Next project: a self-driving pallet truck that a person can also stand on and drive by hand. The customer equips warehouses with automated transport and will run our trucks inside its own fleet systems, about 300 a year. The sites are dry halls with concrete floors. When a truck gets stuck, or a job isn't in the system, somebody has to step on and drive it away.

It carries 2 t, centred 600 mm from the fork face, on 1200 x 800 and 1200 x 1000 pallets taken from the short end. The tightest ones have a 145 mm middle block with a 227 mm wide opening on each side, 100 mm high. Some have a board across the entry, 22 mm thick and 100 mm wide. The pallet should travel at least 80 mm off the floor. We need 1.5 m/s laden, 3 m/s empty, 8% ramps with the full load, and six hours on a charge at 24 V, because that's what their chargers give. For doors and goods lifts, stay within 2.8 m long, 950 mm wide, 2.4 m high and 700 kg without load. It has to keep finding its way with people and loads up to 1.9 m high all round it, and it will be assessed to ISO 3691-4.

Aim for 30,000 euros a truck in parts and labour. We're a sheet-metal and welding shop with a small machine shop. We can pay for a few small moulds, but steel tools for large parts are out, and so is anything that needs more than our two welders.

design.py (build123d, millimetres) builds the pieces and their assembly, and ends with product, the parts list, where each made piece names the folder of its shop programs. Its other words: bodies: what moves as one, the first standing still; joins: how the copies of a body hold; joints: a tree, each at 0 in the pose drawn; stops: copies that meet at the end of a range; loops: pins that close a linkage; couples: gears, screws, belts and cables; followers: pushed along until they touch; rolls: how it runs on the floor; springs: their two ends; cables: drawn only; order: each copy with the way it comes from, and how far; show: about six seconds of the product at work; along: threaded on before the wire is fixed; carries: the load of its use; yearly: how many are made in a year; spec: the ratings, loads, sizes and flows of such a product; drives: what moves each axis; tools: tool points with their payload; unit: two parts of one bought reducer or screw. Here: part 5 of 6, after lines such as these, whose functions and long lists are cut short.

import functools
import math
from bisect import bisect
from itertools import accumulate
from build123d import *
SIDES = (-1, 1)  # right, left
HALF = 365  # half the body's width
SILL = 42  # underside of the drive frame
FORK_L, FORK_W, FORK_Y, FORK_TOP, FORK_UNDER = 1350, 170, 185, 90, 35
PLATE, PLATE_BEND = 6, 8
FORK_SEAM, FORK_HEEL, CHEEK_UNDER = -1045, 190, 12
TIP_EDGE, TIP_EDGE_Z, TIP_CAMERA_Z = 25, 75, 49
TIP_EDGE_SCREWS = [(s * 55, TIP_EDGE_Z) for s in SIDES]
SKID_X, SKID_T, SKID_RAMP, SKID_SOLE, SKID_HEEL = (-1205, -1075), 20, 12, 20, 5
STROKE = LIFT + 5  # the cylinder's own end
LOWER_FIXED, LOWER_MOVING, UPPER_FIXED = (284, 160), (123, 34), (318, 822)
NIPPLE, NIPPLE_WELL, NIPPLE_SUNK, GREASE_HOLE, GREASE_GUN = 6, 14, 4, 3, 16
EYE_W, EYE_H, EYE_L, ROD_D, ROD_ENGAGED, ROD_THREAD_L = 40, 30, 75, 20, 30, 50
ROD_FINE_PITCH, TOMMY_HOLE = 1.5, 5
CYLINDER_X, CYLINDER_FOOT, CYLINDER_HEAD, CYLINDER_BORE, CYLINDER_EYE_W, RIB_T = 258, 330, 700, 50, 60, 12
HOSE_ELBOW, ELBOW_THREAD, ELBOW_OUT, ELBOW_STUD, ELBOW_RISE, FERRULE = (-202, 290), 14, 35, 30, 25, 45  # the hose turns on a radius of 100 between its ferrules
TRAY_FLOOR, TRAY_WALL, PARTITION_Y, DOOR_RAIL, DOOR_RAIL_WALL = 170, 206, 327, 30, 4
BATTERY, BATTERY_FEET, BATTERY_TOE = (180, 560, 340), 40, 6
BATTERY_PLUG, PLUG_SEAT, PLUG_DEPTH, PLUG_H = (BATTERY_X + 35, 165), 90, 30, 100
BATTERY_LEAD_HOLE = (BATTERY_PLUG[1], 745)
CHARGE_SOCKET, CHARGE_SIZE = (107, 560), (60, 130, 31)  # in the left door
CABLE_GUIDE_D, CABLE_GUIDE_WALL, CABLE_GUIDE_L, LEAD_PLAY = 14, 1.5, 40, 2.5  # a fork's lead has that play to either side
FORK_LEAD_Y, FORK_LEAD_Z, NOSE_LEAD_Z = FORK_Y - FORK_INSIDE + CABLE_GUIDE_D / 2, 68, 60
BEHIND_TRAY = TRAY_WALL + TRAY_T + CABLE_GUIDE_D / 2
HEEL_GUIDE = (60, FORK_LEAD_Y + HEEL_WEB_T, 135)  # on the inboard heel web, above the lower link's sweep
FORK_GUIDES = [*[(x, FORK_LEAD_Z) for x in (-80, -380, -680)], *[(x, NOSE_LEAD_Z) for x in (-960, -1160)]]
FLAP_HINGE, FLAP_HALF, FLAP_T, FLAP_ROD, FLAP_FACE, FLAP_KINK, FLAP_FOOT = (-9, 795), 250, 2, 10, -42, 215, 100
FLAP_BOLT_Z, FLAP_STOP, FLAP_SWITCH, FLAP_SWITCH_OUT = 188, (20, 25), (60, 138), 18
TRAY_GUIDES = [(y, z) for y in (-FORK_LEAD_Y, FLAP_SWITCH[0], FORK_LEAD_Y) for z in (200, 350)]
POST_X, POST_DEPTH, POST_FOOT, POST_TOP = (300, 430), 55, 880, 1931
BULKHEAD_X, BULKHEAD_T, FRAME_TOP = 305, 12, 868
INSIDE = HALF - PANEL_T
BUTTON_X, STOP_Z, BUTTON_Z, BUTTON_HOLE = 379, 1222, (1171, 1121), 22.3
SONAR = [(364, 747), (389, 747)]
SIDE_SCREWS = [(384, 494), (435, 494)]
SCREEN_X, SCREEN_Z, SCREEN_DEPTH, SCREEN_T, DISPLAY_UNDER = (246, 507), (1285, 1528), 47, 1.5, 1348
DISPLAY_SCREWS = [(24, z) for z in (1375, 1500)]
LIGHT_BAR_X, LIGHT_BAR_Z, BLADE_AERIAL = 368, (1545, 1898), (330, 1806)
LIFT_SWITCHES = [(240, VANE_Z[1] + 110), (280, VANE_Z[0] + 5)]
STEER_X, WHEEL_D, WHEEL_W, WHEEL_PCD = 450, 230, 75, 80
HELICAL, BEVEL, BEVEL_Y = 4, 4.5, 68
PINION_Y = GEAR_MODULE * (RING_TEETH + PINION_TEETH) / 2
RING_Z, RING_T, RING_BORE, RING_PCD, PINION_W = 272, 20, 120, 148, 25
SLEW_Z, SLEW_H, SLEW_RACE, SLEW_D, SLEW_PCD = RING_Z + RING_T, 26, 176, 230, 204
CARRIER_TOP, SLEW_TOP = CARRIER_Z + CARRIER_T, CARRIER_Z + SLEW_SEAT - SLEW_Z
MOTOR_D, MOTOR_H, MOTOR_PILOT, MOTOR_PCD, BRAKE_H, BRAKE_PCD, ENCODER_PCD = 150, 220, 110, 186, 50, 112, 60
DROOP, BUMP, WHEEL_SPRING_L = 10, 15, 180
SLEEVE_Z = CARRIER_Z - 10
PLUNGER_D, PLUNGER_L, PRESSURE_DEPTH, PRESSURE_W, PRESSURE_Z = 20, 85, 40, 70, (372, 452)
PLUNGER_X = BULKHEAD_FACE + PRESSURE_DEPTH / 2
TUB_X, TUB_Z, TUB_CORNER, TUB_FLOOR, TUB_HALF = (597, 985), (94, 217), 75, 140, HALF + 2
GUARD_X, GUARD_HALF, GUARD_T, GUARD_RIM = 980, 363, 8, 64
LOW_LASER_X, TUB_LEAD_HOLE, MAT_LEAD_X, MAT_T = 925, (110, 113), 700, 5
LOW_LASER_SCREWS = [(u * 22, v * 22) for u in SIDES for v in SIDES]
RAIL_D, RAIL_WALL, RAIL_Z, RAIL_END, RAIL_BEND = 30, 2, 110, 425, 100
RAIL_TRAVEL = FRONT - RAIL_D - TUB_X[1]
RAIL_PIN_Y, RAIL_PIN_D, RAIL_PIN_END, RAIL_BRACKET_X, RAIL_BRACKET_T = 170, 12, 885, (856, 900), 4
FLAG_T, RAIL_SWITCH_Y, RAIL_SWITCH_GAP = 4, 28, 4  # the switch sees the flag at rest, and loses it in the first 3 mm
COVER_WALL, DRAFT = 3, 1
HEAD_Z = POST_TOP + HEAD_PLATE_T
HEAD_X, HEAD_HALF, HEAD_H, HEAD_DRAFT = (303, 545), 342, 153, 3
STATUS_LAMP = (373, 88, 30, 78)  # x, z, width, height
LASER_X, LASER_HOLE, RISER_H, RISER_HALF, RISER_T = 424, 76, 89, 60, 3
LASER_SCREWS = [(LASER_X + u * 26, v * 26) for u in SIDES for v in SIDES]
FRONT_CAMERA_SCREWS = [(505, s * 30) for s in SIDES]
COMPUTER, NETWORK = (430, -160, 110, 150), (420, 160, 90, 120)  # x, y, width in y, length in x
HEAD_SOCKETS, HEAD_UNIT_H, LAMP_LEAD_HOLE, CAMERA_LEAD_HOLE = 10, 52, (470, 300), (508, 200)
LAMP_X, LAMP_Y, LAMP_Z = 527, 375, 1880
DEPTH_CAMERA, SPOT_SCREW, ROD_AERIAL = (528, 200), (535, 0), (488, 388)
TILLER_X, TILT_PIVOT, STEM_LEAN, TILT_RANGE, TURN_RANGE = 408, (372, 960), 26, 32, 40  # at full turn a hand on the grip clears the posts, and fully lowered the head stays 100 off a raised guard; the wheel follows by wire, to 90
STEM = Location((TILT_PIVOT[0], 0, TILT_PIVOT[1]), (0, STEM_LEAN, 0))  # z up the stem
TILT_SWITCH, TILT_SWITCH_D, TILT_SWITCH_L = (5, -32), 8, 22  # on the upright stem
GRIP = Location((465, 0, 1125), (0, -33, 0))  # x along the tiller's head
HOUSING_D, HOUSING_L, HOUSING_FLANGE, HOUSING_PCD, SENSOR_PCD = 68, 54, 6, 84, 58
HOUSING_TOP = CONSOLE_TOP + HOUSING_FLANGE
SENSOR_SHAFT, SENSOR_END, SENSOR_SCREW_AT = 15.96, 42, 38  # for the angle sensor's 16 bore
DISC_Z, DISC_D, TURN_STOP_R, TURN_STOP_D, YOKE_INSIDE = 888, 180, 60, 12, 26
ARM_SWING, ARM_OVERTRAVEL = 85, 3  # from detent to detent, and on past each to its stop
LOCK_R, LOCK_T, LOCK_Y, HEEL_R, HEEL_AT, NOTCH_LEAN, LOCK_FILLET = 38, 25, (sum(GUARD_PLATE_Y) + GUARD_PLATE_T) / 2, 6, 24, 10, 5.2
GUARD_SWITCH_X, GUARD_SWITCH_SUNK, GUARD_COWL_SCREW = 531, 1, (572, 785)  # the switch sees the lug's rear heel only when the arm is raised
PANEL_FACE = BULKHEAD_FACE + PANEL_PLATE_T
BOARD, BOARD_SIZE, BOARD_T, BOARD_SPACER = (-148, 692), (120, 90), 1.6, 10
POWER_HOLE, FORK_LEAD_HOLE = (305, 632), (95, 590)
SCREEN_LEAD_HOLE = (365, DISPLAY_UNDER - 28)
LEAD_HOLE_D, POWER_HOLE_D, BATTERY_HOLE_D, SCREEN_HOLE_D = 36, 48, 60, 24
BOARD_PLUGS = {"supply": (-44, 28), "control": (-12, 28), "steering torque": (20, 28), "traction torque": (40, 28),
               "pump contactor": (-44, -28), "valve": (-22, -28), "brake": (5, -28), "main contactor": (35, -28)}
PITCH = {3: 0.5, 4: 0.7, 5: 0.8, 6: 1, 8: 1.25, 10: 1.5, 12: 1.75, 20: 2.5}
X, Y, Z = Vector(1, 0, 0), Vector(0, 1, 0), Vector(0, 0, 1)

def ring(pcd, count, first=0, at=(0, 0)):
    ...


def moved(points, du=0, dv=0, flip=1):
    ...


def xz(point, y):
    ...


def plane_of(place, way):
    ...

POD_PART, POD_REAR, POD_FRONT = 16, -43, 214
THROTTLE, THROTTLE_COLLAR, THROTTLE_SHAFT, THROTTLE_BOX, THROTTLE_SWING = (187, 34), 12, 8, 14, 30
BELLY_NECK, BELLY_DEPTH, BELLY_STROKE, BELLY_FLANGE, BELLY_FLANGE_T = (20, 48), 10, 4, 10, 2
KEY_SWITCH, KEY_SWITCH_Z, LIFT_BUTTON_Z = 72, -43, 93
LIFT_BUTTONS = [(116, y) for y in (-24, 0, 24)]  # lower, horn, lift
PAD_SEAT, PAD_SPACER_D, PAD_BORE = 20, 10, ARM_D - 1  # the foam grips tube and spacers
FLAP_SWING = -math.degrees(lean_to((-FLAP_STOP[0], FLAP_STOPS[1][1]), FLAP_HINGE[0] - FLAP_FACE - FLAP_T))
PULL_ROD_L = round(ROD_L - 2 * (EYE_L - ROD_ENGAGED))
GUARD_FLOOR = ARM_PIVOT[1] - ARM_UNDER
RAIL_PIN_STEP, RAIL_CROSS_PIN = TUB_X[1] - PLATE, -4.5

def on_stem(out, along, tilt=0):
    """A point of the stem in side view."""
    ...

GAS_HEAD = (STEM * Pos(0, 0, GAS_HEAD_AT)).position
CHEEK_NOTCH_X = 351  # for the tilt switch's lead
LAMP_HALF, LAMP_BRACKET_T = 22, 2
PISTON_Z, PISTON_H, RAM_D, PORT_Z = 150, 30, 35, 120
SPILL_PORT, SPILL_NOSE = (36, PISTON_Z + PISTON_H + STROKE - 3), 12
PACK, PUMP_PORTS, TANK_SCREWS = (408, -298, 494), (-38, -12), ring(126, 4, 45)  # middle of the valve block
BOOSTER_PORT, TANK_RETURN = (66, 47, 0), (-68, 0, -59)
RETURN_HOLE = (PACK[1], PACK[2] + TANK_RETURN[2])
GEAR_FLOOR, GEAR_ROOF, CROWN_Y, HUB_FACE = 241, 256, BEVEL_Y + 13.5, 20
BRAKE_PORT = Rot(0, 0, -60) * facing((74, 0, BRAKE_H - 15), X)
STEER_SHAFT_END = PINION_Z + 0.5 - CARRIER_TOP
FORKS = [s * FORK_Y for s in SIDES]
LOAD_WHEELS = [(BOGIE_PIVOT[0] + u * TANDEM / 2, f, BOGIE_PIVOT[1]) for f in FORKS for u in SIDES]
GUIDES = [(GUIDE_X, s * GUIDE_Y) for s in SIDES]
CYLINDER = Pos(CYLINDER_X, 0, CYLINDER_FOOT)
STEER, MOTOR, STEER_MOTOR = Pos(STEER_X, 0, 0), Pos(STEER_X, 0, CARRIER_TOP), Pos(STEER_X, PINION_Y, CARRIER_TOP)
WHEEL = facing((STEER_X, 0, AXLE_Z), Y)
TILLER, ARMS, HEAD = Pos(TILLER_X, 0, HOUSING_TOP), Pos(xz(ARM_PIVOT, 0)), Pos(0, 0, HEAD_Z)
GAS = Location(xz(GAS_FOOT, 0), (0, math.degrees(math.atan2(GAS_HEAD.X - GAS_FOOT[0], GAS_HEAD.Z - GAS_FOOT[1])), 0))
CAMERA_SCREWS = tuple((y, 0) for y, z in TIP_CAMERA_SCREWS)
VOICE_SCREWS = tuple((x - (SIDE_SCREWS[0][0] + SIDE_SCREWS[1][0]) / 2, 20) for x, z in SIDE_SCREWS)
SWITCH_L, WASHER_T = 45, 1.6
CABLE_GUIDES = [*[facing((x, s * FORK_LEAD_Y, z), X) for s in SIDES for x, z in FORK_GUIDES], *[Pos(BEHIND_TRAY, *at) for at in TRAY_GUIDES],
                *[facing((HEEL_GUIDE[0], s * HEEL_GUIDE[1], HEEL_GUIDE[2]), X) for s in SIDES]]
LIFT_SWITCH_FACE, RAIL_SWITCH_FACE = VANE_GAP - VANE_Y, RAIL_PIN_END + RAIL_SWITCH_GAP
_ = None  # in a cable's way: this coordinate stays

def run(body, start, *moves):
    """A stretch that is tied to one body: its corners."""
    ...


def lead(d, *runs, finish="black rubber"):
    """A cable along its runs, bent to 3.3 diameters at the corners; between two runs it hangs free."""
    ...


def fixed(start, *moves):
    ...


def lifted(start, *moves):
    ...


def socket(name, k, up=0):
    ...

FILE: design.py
TERMINALS = ["board", "right stop", "start", "reset", "right sonar 1", "right sonar 2", "pressure", "lift top", "lift bottom", "right fork", "right guard", "angle", "laser", "right bumper", "left bumper", "mat",
             "head", "inverter", "tiller", "tilt", "key", "battery", "flap", "left fork", "left guard", "left stop", "left sonar 1", "left sonar 2", "voice", "converter", "steering"]


def terminal(name):
    """A place on the safety controller."""
    k = TERMINALS.index(name)
    return socket("safety", k // 2, 3.5 if k % 2 else -3.5)


def header(name):
    return PANEL_FACE + BOARD_SPACER + BOARD_T, BOARD[0] + BOARD_PLUGS[name][0], BOARD[1] + BOARD_PLUGS[name][1]


def into(end):
    """The last two moves to a socket on the panel."""
    return (_, *end[1:]), end


def port(side, k, out=0):
    """A socket on the computer (right) or the network switch (left), counted from the middle of the head."""
    x, y, width, length = NETWORK if side > 0 else COMPUTER
    return x + out, y + side * width * ((k + 0.5) / HEAD_SOCKETS - 0.5), HEAD_Z + HEAD_UNIT_H


def down_post(side, k, x, y=322):
    """From a socket in the head down into a post."""
    return port(side, k), (_, _, HEAD_Z + 112 - 6 * k), (x, side * 268, _), (_, side * y, HEAD_Z - 2)


def up_post(side, x, z, y=338):
    """From the motor room up a post to the side of a button."""
    return (x, side * y, 735), (_, _, z), (BUTTON_X + 11, _, _)


PLUS, MINUS, PHASE, PIPE = "#b02020 rubber", "black rubber", "#d06a18 rubber", "zinc steel"
HANDS = list(enumerate(("right", "left")))
BATTERY_POLE, MOTOR_POLE = (*BATTERY_PLUG, TRAY_FLOOR + BATTERY[2] + PLUG_SEAT + PLUG_H), (STEER_X, MOTOR_D / 2 + 10, CARRIER_TOP + 212)
ELBOW_X, HOSE_Z = BULKHEAD_X - ELBOW_OUT, CYLINDER_FOOT + PORT_Z + 20
BRAKE_Z = CARRIER_TOP + MOTOR_H + BRAKE_H
in_stem, in_pod = lambda *at: tuple((STEM * Pos(at)).position), lambda *at: tuple((GRIP * Pos(at)).position)

POWER_LEADS = [
    *[lead(10, lifted(Vector(BATTERY_POLE) + Y * dy, (_, _, BATTERY_LEAD_HOLE[1]), (255 - dy, _, _), (_, _, 470 + dy), (_, BATTERY_LEAD_HOLE[0] + dy + 35, _)),
           fixed((262, POWER_HOLE[0] - dy * 0.7, 570), (_, _, POWER_HOLE[1]), (x, _, _), *into(stud)), finish=colour) for dy, x, stud, colour in ((-10, 447, socket("inverter", 0, -3), MINUS), (10, 396, socket("fuse", 0), PLUS))],
    *[lead(10, lifted((CHARGE_SOCKET[0] + dx, PARTITION_Y + PLATE, CHARGE_SOCKET[1]), (_, 225, _), (_, _, TRAY_FLOOR + BATTERY[2])), finish=colour) for dx, colour in ((-10, MINUS), (10, PLUS))],
    lead(10, fixed(socket("fuse", 2), (430, _, _), *into(socket("contactor", 2))), finish=PLUS),
    lead(10, fixed(socket("contactor", 1), (428, _, _), *into(socket("inverter", 1))), finish=PLUS),
    *[lead(8, fixed(socket("inverter", 2 + k), (484 + 12 * k, _, _), (_, _, 590)), run("carrier", Vector(MOTOR_POLE) + Vector(22 * (k - 1), 0, 35), Vector(MOTOR_POLE) + X * 22 * (k - 1)), finish=PHASE) for k in range(3)],
    lead(10, fixed(socket("inverter", 5), (548, _, _), (_, -150, _), (500, _, PACK[2] + 136), (PACK[0], _, _), (_, PACK[1] + 88, _))),
    lead(7, fixed(socket("inverter", 6), (530, _, _), (_, 215, 600), (510, *socket("steering drive", 2)[1:]), socket("steering drive", 2))),
    lead(7, fixed(socket("steering drive", 1), (380, _, _)), run("carrier", (STEER_X, PINION_Y, CARRIER_TOP + 235), (_, _, CARRIER_TOP + 220))),
    lead(5, fixed(socket("fuse", 1), (385, _, _), (_, 326, 600), (_, _, 680), *into(socket("converter", 3))), finish=PLUS),
    lead(5, fixed(socket("inverter", 0, 5), (414, _, _), (_, 200, 470), (_, _, 620), *into(socket("converter", 2))), finish=MINUS),  # from the battery's minus stud
    lead(3, fixed(terminal("key"), (394, _, _), (_, 60, 765), (_, 215, _), *into(socket("converter", 1)))),
    lead(3, fixed(socket("converter", 1, -6), (460, _, _), (_, 260, 600), *into(socket("inverter", 7, 10)))),  # the key's plus, to the inverter's key input
    lead(5, fixed(socket("converter", 0, -3), (392, _, _), *into(terminal("converter")))),
    lead(5, fixed(socket("converter", 0, 3), (385, _, _), (_, 190, 757), (_, -170, _), *into(header("supply")))),
    lead(6, fixed(*down_post(1, 4, 383), (_, _, 1880), (413, 324, 1800), (_, _, 770), *into(socket("converter", 4)))),
    lead(8, fixed((PACK[0] + PUMP_PORTS[0], PACK[1] + 70, PACK[2]), (_, HOSE_ELBOW[0] + 2, _), (_, *HOSE_ELBOW), (BULKHEAD_X + ELBOW_STUD, _, _)), finish=PIPE),
    lead(6, fixed((PACK[0] + PUMP_PORTS[1], PACK[1] + 70, PACK[2]), (_, -110, _), (PLUNGER_X, 0, _), (_, _, PRESSURE_Z[1])), finish=PIPE),
    lead(14, fixed((ELBOW_X, HOSE_ELBOW[0], HOSE_ELBOW[1] + ELBOW_RISE), (_, _, HOSE_ELBOW[1] + ELBOW_RISE + FERRULE)), run("cylinder", (CYLINDER_X, -42 - FERRULE, HOSE_Z), (_, -42, _))),
    lead(10, run("cylinder", CYLINDER.position + xz(SPILL_PORT, -SPILL_NOSE), (_, -SPILL_NOSE - FERRULE, _)), fixed((285, -205, 530), (_, _, 490), (268, *RETURN_HOLE), Vector(PACK) + TANK_RETURN)),
    lead(5, fixed(Vector(PACK) + BOOSTER_PORT, (496, _, _), (_, -205, _)), run("carrier", *[(MOTOR * Pos(0, 0, MOTOR_H) * BRAKE_PORT * Pos(0, 0, out)).position for out in (20, 0)])),
]
DRIVE_LEADS = [
    lead(4, fixed(header("brake"), (470, _, _), (_, -135, 640)), run("carrier", (STEER_X, -80, BRAKE_Z - 15), (_, -64, _))),
    lead(4, fixed(socket("inverter", 7, -4), (562, _, _), (_, 200, 560), (520, 100, 740), (440, -80, _), *into(header("traction torque")))),
    lead(4, fixed(socket("inverter", 7, 0.5), (556, _, _), (_, 140, 500), (535, 50, 620)), run("carrier", (STEER_X + 35, 0, BRAKE_Z + 13), (STEER_X + 24, _, _))),
    lead(4, fixed(socket("inverter", 7, 5), (542, _, _), (_, 200, 600), (515, 100, 680), *into(terminal("inverter")))),
    lead(4, fixed(socket("steering drive", 0, -3), (389.5, _, _), *into(terminal("steering")))),
    lead(4, fixed(socket("steering drive", 0, 3), (402, _, _), (_, 60, 730), (_, -80, _), *into(header("steering torque")))),
    lead(4, fixed(header("control"), (392, _, _), *into(terminal("board")))),
    lead(4, fixed(header("main contactor"), (430, _, _), (_, 195, 668), *into(socket("contactor", 0)))),
    lead(4, fixed(header("pump contactor"), (PACK[0] - 14, _, _), (_, -160, PACK[2] + 125), (_, PACK[1] + 88, _))),
    lead(4, fixed(header("valve"), (PACK[0] + 28, _, _), (_, -170, 600), (_, _, PACK[2]), (_, PACK[1] + 110, _))),
]
SENSOR_LEADS = [
    lead(4, fixed(terminal("right stop"), (418, _, _), *up_post(-1, 418, STOP_Z))),
    lead(4, fixed(terminal("left stop"), (418, _, _), (_, 250, 745), *up_post(1, 418, STOP_Z, 345))),
    *[lead(4, fixed(terminal(name), (x, _, _), *up_post(-1, x, z))) for name, x, z in zip(("start", "reset"), (412, 406), BUTTON_Z)],
    *[lead(4, fixed(terminal(f"{hand} sonar {k + 1}"), (424 + 6 * k, _, _), (_, s * 200, z), (x, s * 270, _), (_, s * (HALF - 35), _))) for (j, hand), s in zip(HANDS, SIDES) for k, (x, z) in enumerate(SONAR)],
    lead(4, fixed(terminal("voice"), (408, _, _), (_, 290, 690), (_, 315, 600), (_, _, SIDE_SCREWS[0][1] + 20), (_, INSIDE - 20, _))),
    lead(4, fixed((PACK[0] + 90, PACK[1] + 25, PACK[2]), (520, _, _), (_, -190, 670), (490, *terminal("pressure")[1:]), terminal("pressure"))),
    *[lead(4, fixed(xz(at, LIFT_SWITCH_FACE + SWITCH_L), (_, -220, _), (262, k - FORK_LEAD_HOLE[0], FORK_LEAD_HOLE[1] + 9), (396 + k, _, _), *into(terminal(name))))
      for name, at, k in zip(("lift top", "lift bottom"), LIFT_SWITCHES, (4, -4))],
    lead(4, fixed((TILLER_X, -24.5, HOUSING_TOP - HOUSING_L - 20), (_, -45, _), (_, _, 750), (440, -45, 735), *into(terminal("angle")))),
    *[lead(4, fixed((GUARD_SWITCH_X, s * LOCK_Y, GUARD_FLOOR - GUARD_SWITCH_SUNK - SWITCH_L), (_, _, 715), (460, *terminal(f"{hand} guard")[1:]), terminal(f"{hand} guard"))) for (k, hand), s in zip(HANDS, SIDES)],
    lead(3, fixed(terminal("tilt"), (TILLER_X - 2.8, _, _), (_, 0, 740), (_, _, 775)),
         run("tiller base", (TILLER_X - 2.8, 0, DISC_Z - 10), (_, _, 908), (CHEEK_NOTCH_X, _, 901), (_, 62, _), xz(on_stem(*TILT_SWITCH), 62), (_, YOKE_INSIDE + TILT_SWITCH_L, _))),
    lead(5, fixed(terminal("tiller"), (TILLER_X + 2.2, _, _), (_, 0, 740), (_, _, 775)), run("tiller base", (TILLER_X + 2.2, 0, DISC_Z - 10), (_, _, DISC_Z + 8)),
         run("tiller", in_stem(19, 0, 36), in_stem(0, 4, 70), in_stem(-8, 13, 115), in_stem(-8, 13, 160), in_stem(0, 0, 198), in_stem(0, 0, 235), in_pod(90, 0, THROTTLE[1]), in_pod(THROTTLE[0] - THROTTLE_BOX, 0, THROTTLE[1]))),
    lead(3, run("tiller", in_pod(THROTTLE[0] - THROTTLE_BOX, 0, 25), in_pod(KEY_SWITCH, 0, 20), in_pod(KEY_SWITCH, 0, -19))),
    *[lead(3, run("tiller", in_pod(THROTTLE[0] - THROTTLE_BOX, y / 2, 42), in_pod(x + 16, y / 2, 42), in_pod(x, y, 44), in_pod(x, y, 71))) for x, y in LIFT_BUTTONS],
    lead(3, run("tiller", in_pod(THROTTLE[0] + THROTTLE_BOX, 20, THROTTLE[1]), in_pod(POD_FRONT - BELLY_DEPTH, 20, THROTTLE[1]))),
    *[lead(5, fixed(terminal(f"{hand} fork"), (406, _, _), (_, s * FORK_LEAD_HOLE[0], FORK_LEAD_HOLE[1]), (240, _, _), (_, _, 565)),
           lifted((BEHIND_TRAY, s * FORK_LEAD_Y, 400), (_, _, 190), (_, s * (HEEL_GUIDE[1] - LEAD_PLAY), HEEL_GUIDE[2]), (35, _, _), (_, _, FORK_LEAD_Z), (5, _, _), (-35, s * (FORK_LEAD_Y + LEAD_PLAY), _),
                  (-700, _, _), (-765, _, 38), (-830, _, _), (-895, _, NOSE_LEAD_Z), (SKID_X[0] - 10, _, _), (-1285, s * FORK_Y, TIP_CAMERA_Z), (PLATE + 24 - FORK_L, _, _)))
      for (k, hand), s in zip(HANDS, SIDES)],
    *[lead(3, lifted((-FORK_L, f, TIP_EDGE_Z), (48 - FORK_L, _, _), (_, f + 14, TIP_CAMERA_Z), (PLATE + 24 - FORK_L, _, _))) for f in FORKS],
    lead(4, fixed(terminal("flap"), (400, _, _), (_, FORK_LEAD_HOLE[0] - 7, FORK_LEAD_HOLE[1] - 4), (280, _, _), (_, _, 565)), lifted((BEHIND_TRAY, FLAP_SWITCH[0], 400), (_, *FLAP_SWITCH), (SWITCH_L - FLAP_SWITCH_OUT, _, _))),
    lead(4, fixed(terminal("battery"), (412, _, _), (_, FORK_LEAD_HOLE[0] + 7, FORK_LEAD_HOLE[1] + 4), (280, _, _), (_, _, 530)),
         lifted((228, BATTERY_LEAD_HOLE[0] - 25, 420), (_, _, 680), (_, BATTERY_LEAD_HOLE[0], BATTERY_LEAD_HOLE[1] - 16), (BATTERY_POLE[0] + 12, _, _), (_, _, BATTERY_POLE[2]))),
    *[lead(4, fixed(terminal(name), (500 + 5 * k, _, _), (_, TUB_LEAD_HOLE[0] + dy, 670), (575 + dz, _, 400), (_, _, TUB_LEAD_HOLE[1] - dz), *end)) for k, (name, dy, dz, end) in enumerate([
        ("laser", -4, 4, [(720, _, _), (820, 0, SILL + GUARD_T + 12), (LOW_LASER_X - 32, _, _)]),
        *[(f"{hand} bumper", 4 * s, 4 * s, [(690, _, _), (770, y + 30, RAIL_Z), (955, _, _), (_, y, _), (RAIL_SWITCH_FACE + SWITCH_L, _, _)]) for (j, hand), s in zip(HANDS, SIDES) for y in [s * RAIL_PIN_Y + RAIL_SWITCH_Y]],
        ("mat", 2, -4, [(MAT_LEAD_X, _, _), (_, _, TUB_FLOOR)])])],
]
HEAD_LEADS = [
    lead(5, fixed(*down_post(-1, 3, 383), (_, _, 1880), (413, -324, 1800), (_, _, 770), (_, -250, 755), (446, -100, _), *into(terminal("head")))),
    lead(5, fixed(*down_post(-1, 4, 375), (_, _, 1800), (SCREEN_LEAD_HOLE[0], -328, 1700), (_, _, SCREEN_LEAD_HOLE[1]), (_, -HALF - 27, _), (_, _, DISPLAY_UNDER))),
    lead(3, fixed(*down_post(1, 0, 350)[:2], (358, _, _), (_, -268, _), (_, -324, HEAD_Z - 2), (_, _, 1900), (BLADE_AERIAL[0], -335, 1860), (_, _, BLADE_AERIAL[1]), (_, 12 - HALF, _))),
    lead(5, fixed(port(-1, 0), (_, _, HEAD_Z + 100), (368, _, _), (_, port(1, 1)[1], _), (NETWORK[0], _, _), port(1, 1))),
    lead(4, fixed(port(-1, 1), (_, _, HEAD_Z + 80), (360, _, _), (_, 0, HEAD_Z + 8), (SPOT_SCREW[0] - 12, _, _))),
    lead(5, fixed((LASER_X, 35, HEAD_Z + RISER_H + 35), (_, port(1, 2)[1], _), port(1, 2, LASER_X - NETWORK[0]))),
    lead(4, fixed((505, 40, HEAD_Z + RISER_H + 13), (_, port(1, 3)[1], _), (NETWORK[0], _, _), port(1, 3))),
    lead(4, fixed(port(1, 8, 3), (_, _, HEAD_Z + 75), (*CAMERA_LEAD_HOLE, _), (_, _, POST_TOP - 26), (DEPTH_CAMERA[0] + 5, _, _))),
    lead(3, fixed(port(1, 9, 4), (_, _, HEAD_Z + 68), (LAMP_LEAD_HOLE[0] + 4, LAMP_LEAD_HOLE[1], _), (_, _, POST_TOP - 14), (*ROD_AERIAL, _), (_, _, HEAD_Z - 12))),
    *[cable for s in SIDES for cable in (
        lead(4, fixed(*down_post(s, 5, LIGHT_BAR_X - 1, 326), (_, _, LIGHT_BAR_Z[1] - 40), (_, s * HALF, _))),
        lead(3, fixed(port(s, 6), (_, _, HEAD_Z + STATUS_LAMP[1] - 1), (STATUS_LAMP[0], s * 260, _), (_, s * (HEAD_HALF - 20.6), _))),
        lead(4, fixed(port(s, 7), (_, _, HEAD_Z + 90), (LAMP_LEAD_HOLE[0] - 3, s * LAMP_LEAD_HOLE[1], _), (_, _, LAMP_Z + 3), (_, s * (LAMP_Y - LAMP_HALF), _))))],
]


# ---------------------------------------------------------------- the product

def n(name, first=1, last=None):
    return [f"{name}-{k}" for k in range(first, (last or first) + 1)]


def nth(name, k, count=1):
    """The copies that belong to the k-th of several like groups, from 0."""
    return n(name, k * count + 1, (k + 1) * count)


def ones(*names):
    return [f"{name}-1" for name in names]


def joined(these, those, how):
    """Joins two lists pair by pair; the shorter one serves the longer in even shares."""
    count = max(len(these), len(those))
    return [[these[k * len(these) // count], those[k * len(those) // count], how] for k in range(count)]


def thread(d, a, b, male=False, pitch=None):
    return {"male": male, "d": d, "pitch": pitch or PITCH[d], "from": list(a), "to": list(b)}


def taps(d, points, z0, z1):
    return [thread(d, (*at, z0), (*at, z1)) for at in points]


def fine(d, z0, z1, male=True, pitch=1):
    return [thread(d, (0, 0, z0), (0, 0, z1), male, pitch)]


def bought(name, finish, grams, material="mild steel S235", **more):
    return {"bought": name, "finish": finish, "grams": grams, "material": material, **more}


GREY, BLACK, BLUE, YELLOW, RED, ZINC, ALU = "#303032 paint", "#161618 plastic", "#2f7bd0 plastic", "#d9a422 plastic", "#e01820 plastic", "zinc steel", "aluminium 6061-T6"
MADE = {
    ("structural steel S355", GREY): ["Fork", "Fork nose", "Tip plate", "Partition", "Heel web", "Wheel cheek", "Ram rib", "Pivot boss", "Pivot tube", "Lever arm", "Lever lug", "Cross shaft", "Link plate",
                                      "Upper link", "Bulkhead", "Castor shelf", "Rocker lug", "Link lug", "Cylinder lug", "Carrier", "Guide sleeve", "Bogie plate", "Trunnion", "Turn stop", "Tiller spindle", "Tiller cheek", "Tiller disc",
                                      "Tilt stop", "Guard plate", "Post foot"],
    ("mild steel S235", GREY): ["Battery box", "Tray", "Console", "Right side", "Left side", "Skirt", "Console cheek", "Post liner", "Post cap", "Hood tab", "Hood stay", "Rail shoe", "Door rail", "Flap stop", "Flap", "Flap rod", "Tub wall", "Tub floor",
                                "Laser guard", "Guard rim", "Bumper rail", "Bumper pin", "Rail bush", "Bumper bracket", "Cable guide", "Switch bracket", "Lift vane"],
    ("structural steel S355", "#161618 paint"): ["Right arm", "Left arm", "Arm stub"],
    ("mild steel S235", "#161618 paint"): ["Tiller stem", "Handle"],
    ("steel DC01", GREY): ["Right door", "Left door", "Screen case", "Screen apron", "Lamp bracket", "Laser riser"],
    ("mild steel S235", ZINC): ["Stop washer", "Pinion washer", "Bearing spacer", "Rod support", "Battery clamp", "Bumper flag", "Spring seat"],
    ("steel C45", "blackened steel"): ["Axle"],
    ("alloy steel 42CrMo4", ZINC): ["Rear eye", "Front eye"],
    ("alloy steel 42CrMo4", "chrome"): ["Fork pin", "Rod pin", "Rocker pin", "Link pin", "Cylinder pin"],
    ("alloy steel 42CrMo4", "blackened steel"): ["Pull rod", "Ring gear", "Steering pinion", "Lock lug", "Lock pawl"],
    ("hardened shaft steel", "steel"): ["Guide rod"],
    ("spring steel", "blackened steel"): ["Wheel spring", "Flap spring", "Bumper spring", "Guard spring"],
    (ALU, "aluminium"): ["Panel", "Tiller housing"],
    (ALU, GREY): ["Head plate"],
    ("acetal (POM)", BLACK): ["Flap bearing", "Entry skid", "Skid block"],
    ("ABS", BLUE): ["Hood"],
    ("ABS", BLACK): ["Deck", "Head cover", "Lid", "Guard cowl", "Tiller cowl", "Tiller head", "Tiller lid"],
    ("foam", BLACK): ["Guard pad"],
    ("rubber NR", "black rubber"): ["Mat"],
    ("FR4", "green"): ["Relay board"],
}
PLANNED_THREADS = {**{f"{end} eye": [thread(20, (EYE_L, 0, 0), (EYE_L - ROD_ENGAGED - 10, 0, 0), pitch=pitch)] for end, pitch in (("Rear", None), ("Front", ROD_FINE_PITCH))},
                   "Pull rod": [thread(20, (0, 0, z), (0, 0, z + ROD_THREAD_L), True, pitch) for z, pitch in ((0, None), (PULL_ROD_L - ROD_THREAD_L, ROD_FINE_PITCH))],
                   "Tiller spindle": [thread(20, (0, 0, -HOUSING_L - 15), (0, 0, -HOUSING_L), True)]}

STANDARD = {
    "ISO4762 M3x6": ["Board screw"], "ISO4762 M3x10": ["Encoder screw"], "ISO4762 M4x10": ["Front camera screw"], "ISO4762 M4x12": ["Angle sensor screw", "Computer screw"],
    "ISO4762 M5x10": ["Tiller cowl screw", "Laser screw", "Unit screw", "Bumper bracket screw", "Charge socket screw"], "ISO4762 M5x16": ["Tip edge screw"],
    "ISO4762 M6x12": ["Battery screw", "Flag screw"], "ISO4762 M6x16": ["Pinion screw", "Housing screw", "Riser screw", "Pump screw"], "ISO4762 M6x25": ["Steering motor screw"],
    "ISO4762 M6x35": ["Skid bolt"], "ISO4762 M6x60": ["Brake screw"],
    "ISO4762 M8x20": ["Laser guard screw"], "ISO4762 M8x25": ["Motor screw"], "ISO4762 M8x35": ["Spring screw"], "ISO4762 M8x50": ["Ring gear screw", "Pressure cylinder screw"],
    "ISO4762 M10x25": ["Castor screw"], "ISO4762 M10x40": ["Slewing ring screw"], "ISO4762 M12x35": ["Stop washer screw", "Head plate screw"],
    "ISO7380 M4x8": ["Door screw", "Display screw"], "ISO7380 M4x10": ["Light bar screw"], "ISO7380 M4x12": ["Tip camera screw", "Deck screw"], "ISO7380 M5x8": ["Screen screw"],
    "ISO7380 M5x10": ["Lamp screw", "Guard cowl screw"], "ISO7380 M5x16": ["Low laser screw"],
    "ISO7380 M6x12": ["Pad screw", "Hood front screw", "Head cover screw"], "ISO7380 M6x16": ["Panel screw", "Depth camera screw", "Lamp bracket screw"], "ISO7380 M6x30": ["Flap bearing screw"],
    "ISO7380 M8x14": ["Hood side screw"], "ISO7380 M8x30": ["Spot lamp screw"], "ISO7380 M8x65": ["Flap bolt"], "ISO10642 M6x20": ["Skid screw"], "ISO10642 M8x20": ["Side screw"],
    "ISO4017 M10x20": ["Tub bolt"], "ISO4017 M10x25": ["Support screw"], "ISO4017 M12x25": ["Wheel bolt"], "ISO4026 M3x4": ["Sensor set screw"], "TAPPING 4.2x19": ["Pod screw"],
    "ISO7040 M8": ["Flap stop nut"], "ISO7040 M12": ["Castor nut"],
    "ISO4035 M8": ["Flap nut"], "ISO4035 M8x1": ["Tilt switch nut"], "ISO4035 M12x1": ["Switch nut"], "ISO4035 M14x1.5": ["Elbow nut"], "ISO4035 M20": ["Rear jam nut", "Spindle nut"], "ISO4035 M20x1.5": ["Front jam nut"],
    "ISO7089 M5": ["Bumper bracket washer", "Guard cowl washer"], "ISO7089 M6": ["Flap bearing washer", "Pad washer", "Hood front washer", "Head cover washer"],
    "ISO7089 M8": ["Hood side washer"], "ISO7089 M12": ["Bumper washer"],
    "ISO2338 8x50": ["Gas head pin"], "ISO2338 8x70": ["Gas foot pin"], "ISO2338 10x55": ["Lock dowel"], "ISO2338 12x30": ["Battery dowel"], "ISO2338 12x70": ["Tilt pin"], "ISO2338 12x80": ["Rail dowel"],
    "MAGNET 20x1.5": ["Lid magnet"], "BEARING 6204": ["Wheel bearing inner", "Wheel bearing outer"], "BEARING 6005": ["Tiller bearing inner", "Tiller bearing outer"],
}
GEARBOX = "helical bevel wheel gearbox 18:1, oil filled, taper roller bearings and lip seal"
TRACTION_MOTOR = "AC traction motor 24 V 2.2 kW, 2240 to 4500 rpm, with temperature sensor"
STEERING_MOTOR = "steering gear motor 24 V 250 W, planetary 50:1, absolute encoder"
CYLINDER_NAME = "hydraulic cylinder 50/35, single acting, with wiper, guide strips, return port and an end-of-stroke spill valve in its piston"
POWER_PACK = "hydraulic gear pump 1.5 cm3 on its block, with check valve, 180 bar relief valve, strainer, 24 V lowering valve, flow regulator and pressure sensor"
PRESSURE_CYLINDER, LOAD_ROLLER = "hydraulic block cylinder, plunger 20, single acting", "load roller 90 x 70, cast polyurethane 92 Shore A bonded to its steel hub"
THROTTLE_NAME, BELLY_SWITCH = "butterfly throttle with Hall sensor, return spring and CAN module 24 V", "belly reversing switch 24 V with sprung cap"
SLEW, CASTOR, DRIVE_WHEEL = "four-point slewing ball bearing 120 x 230 x 31, sealed", "swivel castor fork for a 125 wheel, plate 105 x 80", "polyurethane drive wheel 230 x 75 on a steel rim"
GAS_SPRING, ANGLE_SENSOR, DISPLAY, LINE_LAMP = "gas spring 15/6, 250 N, damped at its end", "hollow-shaft angle sensor 5 V, two channels", "touch display 10 inch 24 V 12 W", "LED line lamp 24 V 10 W"
BOUGHT = {
    "Long bush": bought("acetal-lined steel bush 20 x 23 x 25 with grease pockets", "steel", 18),
    "Guard bush": bought("PTFE-lined bronze bush 30 x 34 x 15", "bronze", 24, "phosphor bronze"),
    "Grease nipple": bought("grease nipple DIN 71412 A M6 x 1", ZINC, 3, threads=fine(NIPPLE, 0, -5.5)), "Angled nipple": bought("grease nipple DIN 71412 C M6 x 1", ZINC, 8, threads=fine(NIPPLE, 0, -5.5)),
    "Flush nipple": bought("flush grease nipple DIN 3405 A M6 x 1", ZINC, 2, threads=fine(NIPPLE, 0, -5.5)),
    "Wheel hub": bought(LOAD_ROLLER, "#d9a422 paint", 1600), "Load tyre": bought(LOAD_ROLLER, YELLOW, 160, "TPU"),
    "Link bush": bought("PTFE-lined bronze bush 20 x 23 x 15", "bronze", 13, "phosphor bronze"),
    "Arm bush": bought("PTFE-lined bronze bush 20 x 23 x 12", "bronze", 11, "phosphor bronze"),
    "Guide bush": bought("PTFE-lined bronze bush 35 x 39 x 25", "bronze", 50, "phosphor bronze"),
    "Stem bush": bought("sintered bronze bush 12 x 16", "bronze", 32, "sintered bronze"),
    "Spring pin": bought("slotted spring pin ISO 8752 6 x 30", "blackened steel", 4, "spring steel"),
    "Axle pin": bought("slotted spring pin ISO 8752 4 x 36", "blackened steel", 2, "spring steel"), "Axle shim": bought("shim washer DIN 988 20 x 28 x 1.2", "steel", 3),
    "Sleeve pin": bought("slotted spring pin ISO 8752 10 x 55", "blackened steel", 21, "spring steel"),
    "Arm pin": bought("slotted spring pin ISO 8752 10 x 50", "blackened steel", 19, "spring steel"),
    "Grip trim": bought("rubber edge trim for 2 mm sheet, 0.3 m", "black rubber", 6, "rubber EPDM"),
    "Pad spacer": bought("round spacer 10 x 40, M6 at both ends", ZINC, 19, threads=[thread(6, (0, 0, s * PAD_SEAT), (0, 0, s * (PAD_SEAT - 15))) for s in SIDES]),
    "Bumper cross pin": bought("slotted spring pin ISO 8752 4 x 24", "blackened steel", 2, "spring steel"),
    **{f"{name} bush": bought(f"nylon snap bush for a {d} hole", BLACK, round(d / 10), "PA6")
       for name, d in (("Lead", LEAD_HOLE_D), ("Power lead", POWER_HOLE_D), ("Battery lead", BATTERY_HOLE_D), ("Screen lead", SCREEN_HOLE_D))},
    "Key": bought("parallel key DIN 6885 A 6 x 6 x 20", "steel", 5, "steel C45"),
    "Board spacer": bought("hexagon spacer M3 x 10, male and female", "brass", 2, "brass C360", threads=[thread(3, (0, 0, 0), (0, 0, -5.4), True), thread(3, (0, 0, BOARD_SPACER), (0, 0, BOARD_SPACER - 7.5))]),
    "Cover post": bought("hexagon spacer M6 x 150, male and female", ZINC, 100, threads=[thread(6, (0, 0, 0), (0, 0, -10.8), True), thread(6, (0, 0, HEAD_H - COVER_WALL), (0, 0, HEAD_H - COVER_WALL - 15))]),
    "Cylinder barrel": bought(CYLINDER_NAME, "black paint", 4000), "Cylinder ram": bought(CYLINDER_NAME, "chrome", 2200, "steel C45"),
    "Pressure cylinder": bought(PRESSURE_CYLINDER, "blackened steel", 1500), "Pressure plunger": bought(PRESSURE_CYLINDER, "chrome", 210, "steel C45"),
    "Hose elbow": bought("hydraulic bulkhead elbow ISO 8434-1 8L", ZINC, 95, threads=fine(ELBOW_THREAD, 0, -ELBOW_STUD, pitch=1.5)),
    "Pump block": bought(POWER_PACK, "aluminium", 2800, ALU, threads=[thread(8, (x - PACK[0], -INSIDE - PACK[1], 0), (x - PACK[0], 22 - INSIDE - PACK[1], 0)) for x, z in SIDE_SCREWS] + taps(6, TANK_SCREWS, -28, -14) + taps(6, TANK_SCREWS, 28, 14)),
    "Pump motor": bought("DC pump motor 24 V 1.2 kW with start contactor", "black paint", 6500), "Pump tank": bought("oil tank 1.4 l with breather and neck seal, filled", "white plastic", 1800, "HDPE"),
    "Battery": bought("lithium iron phosphate battery 24 V 150 Ah with protection, thermistors, 250 A fuse, 350 A socket and a fused charging port", "#24406a paint", 50000),
    "Charge socket": bought("charging socket 24 V 100 A with pilot contact and sprung cap", BLACK, 240, "PC V0"),
    "Gearbox housing": bought(GEARBOX, "black paint", 16500, "cast iron", threads=taps(8, ring(RING_PCD, 8, 22.5), RING_Z, GEAR_ROOF + 1)),
    "Gearbox input": bought(GEARBOX, "steel", 200, "case-hardening steel 16MnCr5"), "Gearbox bevel shaft": bought(GEARBOX, "steel", 1350, "case-hardening steel 16MnCr5"),
    "Gearbox output": bought(GEARBOX, "steel", 2800, "case-hardening steel 16MnCr5", threads=taps(12, ring(WHEEL_PCD, 5), HUB_FACE, 33.9)),
    "Drive rim": bought(DRIVE_WHEEL, "black paint", 5500), "Drive tyre": bought(DRIVE_WHEEL, YELLOW, 1100, "TPU"),
    "Slewing ring inner": bought(SLEW, "steel", 2500, "bearing steel 100Cr6"), "Slewing ring outer": bought(SLEW, "steel", 3650, "bearing steel 100Cr6", threads=taps(10, ring(SLEW_PCD, 8, 22.5), SLEW_TOP, 2)),
    "Traction stator": bought(TRACTION_MOTOR, "aluminium", 14000, ALU, threads=taps(6, ring(BRAKE_PCD, 3), MOTOR_H, MOTOR_H - 15)), "Traction rotor": bought(TRACTION_MOTOR, "steel", 6500),
    "Brake": bought("load-proportional spring-applied brake 24 V 30 W: 8 N m up to 15 bar at its booster port, 23 N m from 90 bar", ZINC, 3400, threads=taps(3, ring(ENCODER_PCD, 2, 90), BRAKE_H, BRAKE_H - 10)),
    "Encoder": bought("quadrature encoder 5 V, 64 pulses", BLACK, 70, "PBT-GF30"),
    "Steering motor": bought(STEERING_MOTOR, "black paint", 4600), "Steering shaft": bought(STEERING_MOTOR, "steel", 350, "alloy steel 42CrMo4", threads=taps(6, [(0, 0)], STEER_SHAFT_END, STEER_SHAFT_END + 16)),
    "Castor plate": bought(CASTOR, ZINC, 850), "Castor fork": bought(CASTOR, ZINC, 1250), "Castor wheel": bought("polyurethane wheel 125 x 50 with ball bearings", YELLOW, 1700, "cast iron"),
    "Castor axle": bought("axle bolt M12 x 80", ZINC, 80, "bolt steel 23MnB4", threads=[thread(12, (0, 0, -80), (0, 0, -58), True)]),
    "Gas spring tube": bought(GAS_SPRING, "black paint", 70), "Gas spring rod": bought(GAS_SPRING, "blackened steel", 50),
    "Angle sensor": bought(ANGLE_SENSOR, BLACK, 70, "PBT-GF30"), "Angle sensor rotor": bought(ANGLE_SENSOR, "steel", 45, threads=[thread(3, *[(x, 0, SENSOR_END - SENSOR_SCREW_AT) for x in (12, 8)])]),
    "Throttle": bought(THROTTLE_NAME, BLACK, 90, "PA6-GF30"), "Butterflies": bought(THROTTLE_NAME, BLUE, 100, "PA6-GF30"),
    "Belly switch": bought(BELLY_SWITCH, BLACK, 20, "PA6-GF30"), "Belly cap": bought(BELLY_SWITCH, BLUE, 100, "PA6-GF30"),
    "Key switch": bought("key switch 19 mm 24 V 4 A", "blackened steel", 45, "zinc", threads=fine(19, 0, -24)), "Key switch nut": bought("panel nut M19 x 1", ZINC, 4, threads=fine(19, 0, 3, False)),
    "Lift button": bought("push button 16 mm 24 V", BLACK, 12, "PA6", threads=fine(16, 0, -22)), "Lift button nut": bought("panel nut M16 x 1", ZINC, 3, threads=fine(16, 0, 3, False)),
    "Stop button": bought("emergency stop button 22 mm, two break contacts 24 V 6 A", RED, 60, "PA6", threads=fine(22, 0, -40)),
    "Push button": bought("push button 22 mm 24 V, start or reset", "stainless steel", 40, "stainless steel 304", threads=fine(22, 0, -38)), "Button nut": bought("panel nut M22 x 1", ZINC, 9, threads=fine(22, 0, 5, False)),
    "Ultrasonic sensor": bought("ultrasonic sensor M18 x 1, 24 V", "#9a9a9a plastic", 25, "PBT-GF30", threads=fine(18, 0, -35)),
    "Proximity switch": bought("inductive proximity switch M12 x 1, 24 V, 6 mm range", "nickel", 25, "brass C360", threads=fine(12, 0, SWITCH_L)),
    "Tilt switch": bought("inductive proximity switch M8 x 1, 24 V, 2 mm range", "nickel", 10, "brass C360", threads=fine(TILT_SWITCH_D, 0, TILT_SWITCH_L)),
    "Tip edge": bought("safety contact edge 170 long, 24 V", "#2a2a2c rubber", 130, "rubber EPDM", threads=[thread(5, (0, y, 0), (-12, y, 0)) for y, z in TIP_EDGE_SCREWS]),
    "Tip camera": bought("time-of-flight camera 24 V 3 W", BLACK, 60, ALU, threads=taps(4, CAMERA_SCREWS, 0, -8.8)),
    "Voice module": bought("voice module with loudspeaker 24 V 5 W", BLACK, 220, "ABS", threads=taps(8, VOICE_SCREWS, 0, -17.6)),
    "Mat switch": bought("safety mat switch 24 V", "black rubber", 1000, "PVC"),
    "Low laser": bought("safety laser scanner 270 degrees 24 V 4 W", BLACK, 280, ALU, threads=taps(5, LOW_LASER_SCREWS, 0, 10)),
    "Navigation laser": bought("navigation laser scanner 360 degrees 24 V 10 W", "#c8141c paint", 800, ALU, threads=taps(5, moved(LASER_SCREWS, -LASER_X), 0, 10)),
    "Front camera": bought("stereo camera 24 V 4 W", BLACK, 160, ALU, threads=taps(4, FRONT_CAMERA_SCREWS, 0, 10)),
    "Depth camera": bought("3D obstacle camera 24 V 5 W on its arm", "#3a3a3c paint", 380, ALU),
    "Spot lamp": bought("LED spot lamp 24 V 9 W", "black paint", 330, ALU, threads=taps(8, [(0, 0)], 0, 14)),
    "Line lamp": bought(LINE_LAMP, "black paint", 380, ALU, threads=[thread(5, (0, s * LAMP_HALF, 6), (0, s * (LAMP_HALF - 12), 6)) for s in SIDES]), "Line lamp lens": bought(LINE_LAMP, "#7a2a26 plastic", 60, "PC"),
    "Light bar": bought("LED turn indicator bar 24 V 4 W", "#262628 plastic", 150, "PC"), "Status lamp": bought("LED status lamp 24 V 2 W", "#0c0c0e plastic", 35, "PC"),
    "Blade aerial": bought("5G blade aerial, M12 stud", "#2c2c2e plastic", 25, "ABS", threads=fine(12, 0, -12)), "Rod aerial": bought("Wi-Fi rod aerial, M6 stud", BLACK, 15, "ABS", threads=fine(6, 0, -12)),
    "Display": bought(DISPLAY, "#1c1c1e paint", 1500, ALU, threads=[thread(4, (x + way * SCREEN_T, z, out), (x + way * 12, z, out)) for x, way in zip(SCREEN_X, (1, -1)) for out, z in DISPLAY_SCREWS]),
    "Display glass": bought(DISPLAY, "#4c5256 paint", 200, "glass"),
    "Computer": bought("navigation computer 24 V 35 W, fanless, with CAN and lamp outputs", "aluminium", 1400, ALU), "Network switch": bought("Ethernet switch with Wi-Fi, 5G and lamp outputs 24 V 10 W", BLACK, 600, ALU),
    "Traction inverter": bought("AC traction inverter 24 V 350 A with precharge from its key input, safe torque off and fused outputs for pump and steering", BLACK, 2000, ALU), "Main contactor": bought("main contactor 24 V 250 A with mirror contact", BLACK, 650, "bakelite"),
    "Main fuse": bought("three-way fuse holder with a 250 A main fuse, a 15 A control fuse and a 3 A key fuse", "#b8b8b0 plastic", 140, "PBT-GF30 V0"), "Battery plug": bought("keyed battery plug 24 V 350 A with signal contacts and pull handle", RED, 480, "PC V0"),
    "Converter": bought("isolated DC converter 24 V to 24 V 300 W with remote on/off and fused outputs", "aluminium", 450, ALU), "Steering drive": bought("servo drive 24 V 40 A with safe torque off", BLACK, 650, ALU),
    "Safety controller": bought("safety controller 24 V, PL d, with two-channel inputs, monitored outputs and CAN", "#e0c020 plastic", 550, "PC"),
}
PIECES = {**{name: {"folder": name.lower().replace(" ", "_"), "material": material, "finish": finish} for (material, finish), names in MADE.items() for name in names},
          **{name: {"bought": standard, **({"finish": "blackened steel"} if standard.startswith(("ISO7380", "ISO10642", "ISO7089 M5", "ISO7089 M6", "ISO7089 M8")) else {})} for standard, names in STANDARD.items() for name in names}, **BOUGHT}
for name, threads in PLANNED_THREADS.items():
    PIECES[name]["threads"] = threads

LOAD_WHEEL_NAMES = [f"{hand} {end} load wheel" for k, hand in HANDS for end in ("outer", "inner")]
BODIES = {
    "drive frame": ones("Bulkhead"),
    "lift frame": [*ones("Battery box", "Tray", "Lift vane", "Charge socket", "Flap spring", "Proximity switch", "Switch nut", "Battery lead bush", "Battery", "Battery plug", "Right door", "Left door", "Lid", "Cylinder pin"),
                   *[c for name in ("Fork", "Fork nose", "Tip plate", "Partition", "Door rail", "Ram rib", "Link pin", "Tip edge", "Tip camera", "Flap bearing", "Charge socket screw", "Entry skid", "Skid block", "Battery dowel",
                                    "Battery clamp", "Grip trim") for c in n(name, 1, 2)],
                   *[c for name in ("Heel web", "Wheel cheek", "Fork pin", "Flush nipple", "Skid screw", "Skid bolt", "Tip edge screw", "Tip camera screw", "Flap bearing washer", "Flap bearing screw", "Battery screw") for c in n(name, 1, 4)],
                   *n("Pivot boss", 1, 7), *n("Spring pin", 1, 7), *n("Door screw", 1, 8), *n("Lid magnet", 1, 3), *n("Flap stop", 1, 3), *n("Cable guide", 1, len(CABLE_GUIDES))],
    "lower link": ["Cross shaft-1", *n("Link plate", 1, 4), *n("Pivot tube", 3, 4), *n("Long bush", 5, 10), *n("Long bush", 15, 18)],
    "cylinder": ones("Cylinder barrel"), "ram": ones("Cylinder ram"), "plunger": ones("Pressure plunger"), "flap": ones("Flap", "Flap rod", "Flap bolt", "Flap nut", "Flap stop nut"),
    "carrier": [*ones("Carrier", "Slewing ring outer", "Traction stator", "Brake", "Encoder", "Steering motor"), *n("Slewing ring screw", 1, 8), *n("Motor screw", 1, 4), *n("Brake screw", 1, 3), *n("Steering motor screw", 1, 4),
                *n("Stop washer", 1, 4), *n("Stop washer screw", 1, 4), *[c for name in ("Guide sleeve", "Guide rod", "Sleeve pin", "Encoder screw") for c in n(name, 1, 2)]],
    "gearbox": [*ones("Gearbox housing", "Ring gear", "Slewing ring inner"), *n("Ring gear screw", 1, 8)],
    "steering pinion": ones("Steering shaft", "Key", "Steering pinion", "Pinion washer", "Pinion screw"),
    "drive wheel": [*ones("Gearbox output", "Drive rim", "Drive tyre"), *n("Wheel bolt", 1, 5)],
    "bevel shaft": ones("Gearbox bevel shaft"), "rotor": ones("Traction rotor", "Gearbox input"),
    "bumper": ["Bumper rail-1", *n("Bumper pin", 1, 2), *n("Rail bush", 1, 2), *n("Bumper cross pin", 1, 2), *n("Bumper washer", 1, 4), *n("Bumper flag", 1, 2), *n("Flag screw", 1, 2)],
    "tiller base": [*ones("Tiller spindle", "Bearing spacer", "Spindle nut", "Angle sensor rotor", "Sensor set screw", "Tiller disc", "Tilt pin", "Tilt switch", "Tilt switch nut", "Gas foot pin", "Tiller cowl"),
                    "Turn stop-3", *n("Tilt stop", 1, 2), *n("Tiller bearing inner", 1, 2), *n("Tiller cheek", 1, 2), *n("Tiller cowl screw", 1, 2)],
    "tiller": [*ones("Tiller stem", "Stem bush", "Gas head pin", "Tiller head", "Tiller lid", "Throttle", "Belly switch", "Key switch", "Key switch nut"), *n("Pod screw", 1, 4), *n("Handle", 1, 2), *n("Lift button", 1, 3), *n("Lift button nut", 1, 3)],
    "gas rod": ones("Gas spring rod"), "gas tube": ones("Gas spring tube"), "butterflies": ones("Butterflies"), "belly cap": ones("Belly cap"),
    **{name: [*nth("Wheel hub", k), *nth("Load tyre", k), *nth("Wheel bearing outer", k, 2)] for k, name in enumerate(LOAD_WHEEL_NAMES)},
}
for k, hand in HANDS:
    BODIES |= {
        f"{hand} upper link": [*nth("Upper link", k), *nth("Link bush", k, 2)],
        f"{hand} rod": [*[f"{name}-{k + 1}" for name in ("Pull rod", "Rear eye", "Front eye", "Rear jam nut", "Front jam nut")], *nth("Rod pin", k, 2), *nth("Spring pin", 6 + k, 2),
                        *nth("Grease nipple", k, 2), *nth("Angled nipple", k, 2)],
        f"{hand} lever": [*nth("Pivot tube", k), *[c for name in ("Lever arm", "Lever lug", "Long bush", "Arm bush") for c in nth(name, k, 2)], *nth("Long bush", 5 + k, 2)],
        f"{hand} bogie": [*nth("Bogie plate", k, 2), *nth("Trunnion", k, 2), *nth("Axle", k, 2), *nth("Wheel bearing inner", k, 4), *nth("Axle shim", k, 4), *nth("Axle pin", k, 4)],
        f"{hand} castor": [*nth("Castor fork", k), *nth("Castor axle", k), *nth("Castor nut", k)], f"{hand} castor wheel": nth("Castor wheel", k),
        f"{hand} guard": [f"{hand.title()} arm-1", *nth("Arm stub", k), *nth("Lock lug", k), *nth("Arm pin", k), *nth("Guard pad", k), *nth("Pad spacer", k, 2), *nth("Pad washer", k, 4), *nth("Pad screw", k, 4)],
        f"{hand} pawl": nth("Lock pawl", k),
    }

# Welds are MAG fillets and butts; frames are reamed in line and coated afterwards.
# Bushes, dowels, spring pins and the tiller bearings' inner rings are drawn at their nominal size, without the tightness of their fits
# Every screw in metal, and the spindle's nut, is set with medium thread locker, which no join lists
PANELS = ones("Right side", "Left side")
JOINS = [
    *[join for name in ("Castor shelf", "Post foot", "Post liner", "Post cap", "Hood tab", "Rail shoe") for join in joined(n(name, 1, 2), PANELS, "weld")],
    *joined(PANELS, ["Bulkhead-1"], "weld"), *joined(PANELS, ["Skirt-1"], "weld"), *joined(n("Castor shelf", 1, 2), ["Skirt-1"], "weld"),
    *joined([*[c for name in ("Castor shelf", "Rocker lug", "Link lug", "Cylinder lug", "Console cheek", "Post foot") for c in n(name, 1, 2)], "Switch bracket-1", "Console-1"], ["Bulkhead-1"], "weld"),
    *joined(n("Post foot", 1, 2), n("Link lug", 1, 2), "weld"), *joined(n("Post foot", 1, 2), n("Post liner", 1, 2), "weld"),
    *joined(n("Console cheek", 1, 2) + n("Guard plate", 1, 4), ["Console-1"], "weld"), *joined(n("Hood stay", 1, 2), n("Console cheek", 1, 2), "weld"),
    *joined(n("Pivot boss", 1, 12), [f"Fork-{k}" for k in (1, 1, 2, 2)] + [*n("Partition", 1, 2), "Ram rib-1", *n("Rocker lug", 1, 2), *n("Link lug", 1, 2), "Cylinder lug-1"], "weld"),
    *joined([*n("Fork", 1, 2), *n("Partition", 1, 2), *n("Heel web", 1, 4), "Tray-1", *n("Flap stop", 1, 3)], ["Battery box-1"], "weld"),
    *joined([*n("Partition", 1, 2), *n("Heel web", 1, 4), *n("Ram rib", 1, 2), "Lift vane-1"], ["Tray-1"], "weld"), *joined(n("Heel web", 1, 4), n("Fork", 1, 2), "weld"),
    *joined(n("Wheel cheek", 1, 4), n("Fork", 1, 2), "weld"), *joined(n("Wheel cheek", 1, 4), n("Pivot boss", 1, 4), "weld"),
    *joined(n("Fork nose", 1, 2), n("Fork", 1, 2), "weld"), *joined(n("Tip plate", 1, 2), n("Fork nose", 1, 2), "weld"), *joined(n("Door rail", 1, 2), n("Partition", 1, 2), "weld"),
    *joined(n("Lever arm", 1, 4), n("Pivot tube", 1, 2), "weld"), *joined(n("Lever lug", 1, 4), n("Pivot tube", 1, 2), "weld"), *joined(n("Lever lug", 1, 4), n("Lever arm", 1, 4), "weld"),
    *joined(n("Link plate", 1, 4), n("Pivot tube", 3, 4), "weld"), *joined(n("Link plate", 1, 4), ["Cross shaft-1"], "weld"),
    *joined(n("Guide sleeve", 1, 2), ["Carrier-1"], "weld"), *joined(n("Bumper pin", 1, 2), ["Bumper rail-1"], "weld"), *joined([*n("Tiller cheek", 1, 2), *n("Tilt stop", 1, 2), "Tiller spindle-1"], ["Tiller disc-1"], "weld"),
    *joined(n("Tilt stop", 1, 2), n("Tiller cheek", 1, 2), "weld"), *joined(n("Arm stub", 1, 2), ones("Right arm", "Left arm"), "weld"),
    *joined(n("Handle", 1, 2), ["Tiller stem-1"], "weld"), *joined(n("Trunnion", 1, 4), n("Bogie plate", 1, 4), "weld"), *joined(n("Rail bush", 1, 2), ["Bumper rail-1"], "weld"),
    *joined(n("Turn stop", 1, 2), ["Console-1"], "weld"), ["Turn stop-3", "Tiller disc-1", "weld"],
    *[[f"Cable guide-{k + 1}", holder, "weld"] for k, holder in enumerate([f"Fork{' nose' * (x < FORK_SEAM)}-{j}" for j in (1, 2) for x, z in FORK_GUIDES] + ["Tray-1"] * len(TRAY_GUIDES) + n("Heel web", 2, 3))],
    ["Flap-1", "Flap rod-1", "weld"], ["Tub wall-1", "Tub floor-1", "weld"], ["Laser guard-1", "Guard rim-1", "weld"], ["Screen case-1", "Screen apron-1", "weld"],
    *joined(n("Long bush", 1, 8), n("Pivot tube", 1, 4), "press"), *joined(n("Long bush", 9, 10), ["Cross shaft-1"], "press"), *joined(n("Arm bush", 1, 4), n("Lever arm", 1, 4), "press"),
    *joined(n("Long bush", 11, 18), n("Lever lug", 1, 4) + n("Link plate", 1, 4), "press"), *joined(n("Link bush", 1, 4), n("Upper link", 1, 2), "press"), *joined(n("Guide bush", 1, 4), n("Rod support", 1, 4), "press"),
    *joined(n("Spring pin", 1, 16), n("Pivot boss", 2, 3) + n("Heel web", 2, 3) + n("Pivot boss", 5, 12) + [f"{end} eye-{k}" for k in (1, 2) for end in ("Rear", "Front")], "press"), *joined(n("Sleeve pin", 1, 2), n("Guide sleeve", 1, 2), "press"),
    *joined(n("Guard bush", 1, 4), n("Guard plate", 1, 4), "press"), *joined(n("Lock dowel", 1, 2), n("Guard plate", 1, 4), "press"), *joined(n("Battery dowel", 1, 2), ["Tray-1"], "press"),
    ["Battery plug-1", "Battery-1", "press"],  # held by its contacts' springs
    *joined(n("Axle pin", 1, 8), n("Axle", 1, 4), "press"), *joined(n("Axle pin", 1, 8), n("Bogie plate", 1, 2) * 2 + n("Bogie plate", 3, 4) * 2, "press"), *joined(n("Wheel bearing outer", 1, 8), n("Wheel hub", 1, 4), "press"),
    *joined(n("Tiller bearing outer", 1, 2), ["Tiller housing-1"], "press"), *joined(n("Tiller bearing inner", 1, 2), ["Tiller spindle-1"], "press"),
    ["Traction rotor-1", "Gearbox input-1", "press"],  # a greased spline that slides apart
    *joined(ones("Stem bush", "Gas head pin"), ["Tiller stem-1"], "press"),
    *[join for pin in ones("Tilt pin", "Gas foot pin") for join in joined([pin], n("Tiller cheek", 1, 2), "press")],
    *joined(n("Arm pin", 1, 2), n("Lock lug", 1, 2), "press"), *joined(n("Arm pin", 1, 2), n("Arm stub", 1, 2), "press"), *joined(n("Bumper cross pin", 1, 2), n("Bumper pin", 1, 2), "press"),
    *joined(n("Rail dowel", 1, 2), n("Rail shoe", 1, 2), "press"),
    *joined([*n("Lead bush", 1, 3), "Power lead bush-1"], ["Bulkhead-1"], "snap"), ["Battery lead bush-1", "Tray-1", "snap"], ["Screen lead bush-1", "Right side-1", "snap"],
    ["Mat switch-1", "Tub floor-1", "glue"], ["Mat-1", "Mat switch-1", "glue"], *joined(n("Status lamp", 1, 2), ["Head cover-1"], "glue"),
    *joined(n("Grip trim", 1, 2), ones("Right door", "Left door"), "glue"), *joined(n("Lid magnet", 1, 3), ["Lid-1"], "glue"), *joined(n("Lid magnet", 1, 3), ["Tray-1"], "magnet"),
]


def joint(name, on, moves, at, axis, kind="hinge", **more):
    return {"name": name, "type": kind, "on": on, "moves": moves, "at": list(at), "axis": list(axis), **more}


def loop(a, b, at):
    return {"between": [a, b], "at": list(at), "axis": list(Y)}


ARM_RANGE = [-ARM_OVERTRAVEL, ARM_SWING + ARM_OVERTRAVEL]
JOINTS = [
    joint("lift", "cylinder", "ram", (CYLINDER_X, 0, CYLINDER_FOOT + PISTON_Z), Z, "slide", range=[0, STROKE]),
    joint("cylinder foot", "drive frame", "cylinder", CYLINDER.position, Y),
    joint("lower link", "drive frame", "lower link", xz(LOWER_FIXED, 0), Y),
    joint("heel", "lower link", "lift frame", xz(LOWER_MOVING, 0), Y),
    joint("flap", "lift frame", "flap", xz(FLAP_HINGE, 0), -Y, range=[0, FLAP_SWING]),
    joint("suspension", "drive frame", "carrier", (*GUIDES[0], SLEEVE_Z), Z, "slide", range=[-DROOP, BUMP], holds_by="load"),
    joint("plunger", "drive frame", "plunger", (PLUNGER_X, 0, PRESSURE_Z[0]), Z, "slide", range=[-DROOP, BUMP]),
    joint("steering", "carrier", "gearbox", (STEER_X, 0, SLEW_Z), Z, range=[-90, 90]),
    joint("steering pinion", "carrier", "steering pinion", STEER_MOTOR.position, Z),
    joint("traction", "gearbox", "drive wheel", WHEEL.position, Y),
    joint("bevel shaft", "gearbox", "bevel shaft", (STEER_X, BEVEL_Y, GEAR_FLOOR), Z),
    joint("rotor", "gearbox", "rotor", (STEER_X, 0, RING_Z), Z),
    joint("bumper", "drive frame", "bumper", (RAIL_PIN_STEP, RAIL_PIN_Y, RAIL_Z), -X, "slide", range=[0, RAIL_TRAVEL]),
    joint("tiller turn", "drive frame", "tiller base", TILLER.position, Z, range=[-TURN_RANGE, TURN_RANGE], holds_by="hand"),
    joint("tiller tilt", "tiller base", "tiller", STEM.position, Y, range=[0, TILT_RANGE], holds_by=ones("Gas spring tube", "Gas spring rod")),  # by gas pressure, not friction
    joint("throttle", "tiller", "butterflies", in_pod(*xz(THROTTLE, 0)), Y, range=[-THROTTLE_SWING, THROTTLE_SWING], holds_by="hand"),
    joint("belly", "tiller", "belly cap", in_pod(POD_FRONT, 0, (POD_PART + BELLY_NECK[1]) / 2), plane_of(GRIP, -X)[1], "slide", range=[0, BELLY_STROKE], holds_by="hand"),
    joint("gas foot", "tiller base", "gas rod", GAS.position, Y),
    joint("gas spring", "gas rod", "gas tube", GAS.position, (GAS_HEAD - GAS.position).normalized(), "slide"),
    *[joint(name, f"{name.split()[0]} bogie", name, at, Y) for name, at in zip(LOAD_WHEEL_NAMES, LOAD_WHEELS)],
]
LOOPS = [loop("ram", "lift frame", (CYLINDER_X, 0, CYLINDER_HEAD)), loop("gas tube", "tiller", GAS_HEAD)]
STOPS = [("lift", 0, "Cylinder ram-1", "Cylinder barrel-1"), ("lift", STROKE, "Cylinder ram-1", "Cylinder barrel-1"), ("flap", 0, "Flap stop nut-1", "Battery box-1"), ("flap", FLAP_SWING, "Flap-1", "Flap stop-2"),
         ("suspension", -DROOP, "Stop washer-3", "Rod support-3"), ("suspension", BUMP, "Stop washer-1", "Rod support-1"), ("bumper", 0, "Bumper washer-1", "Tub wall-1"), ("bumper", RAIL_TRAVEL, "Bumper rail-1", "Tub wall-1"),
         ("tiller turn", -TURN_RANGE, "Turn stop-3", "Turn stop-1"), ("tiller turn", TURN_RANGE, "Turn stop-3", "Turn stop-2"), ("tiller tilt", 0, "Tiller stem-1", "Tilt stop-1"), ("tiller tilt", TILT_RANGE, "Tiller stem-1", "Tilt stop-1"),
         *[("throttle", s * THROTTLE_SWING, "Butterflies-1", "Throttle-1") for s in SIDES], *[("belly", at, "Belly cap-1", "Belly switch-1") for at in (0, BELLY_STROKE)]]
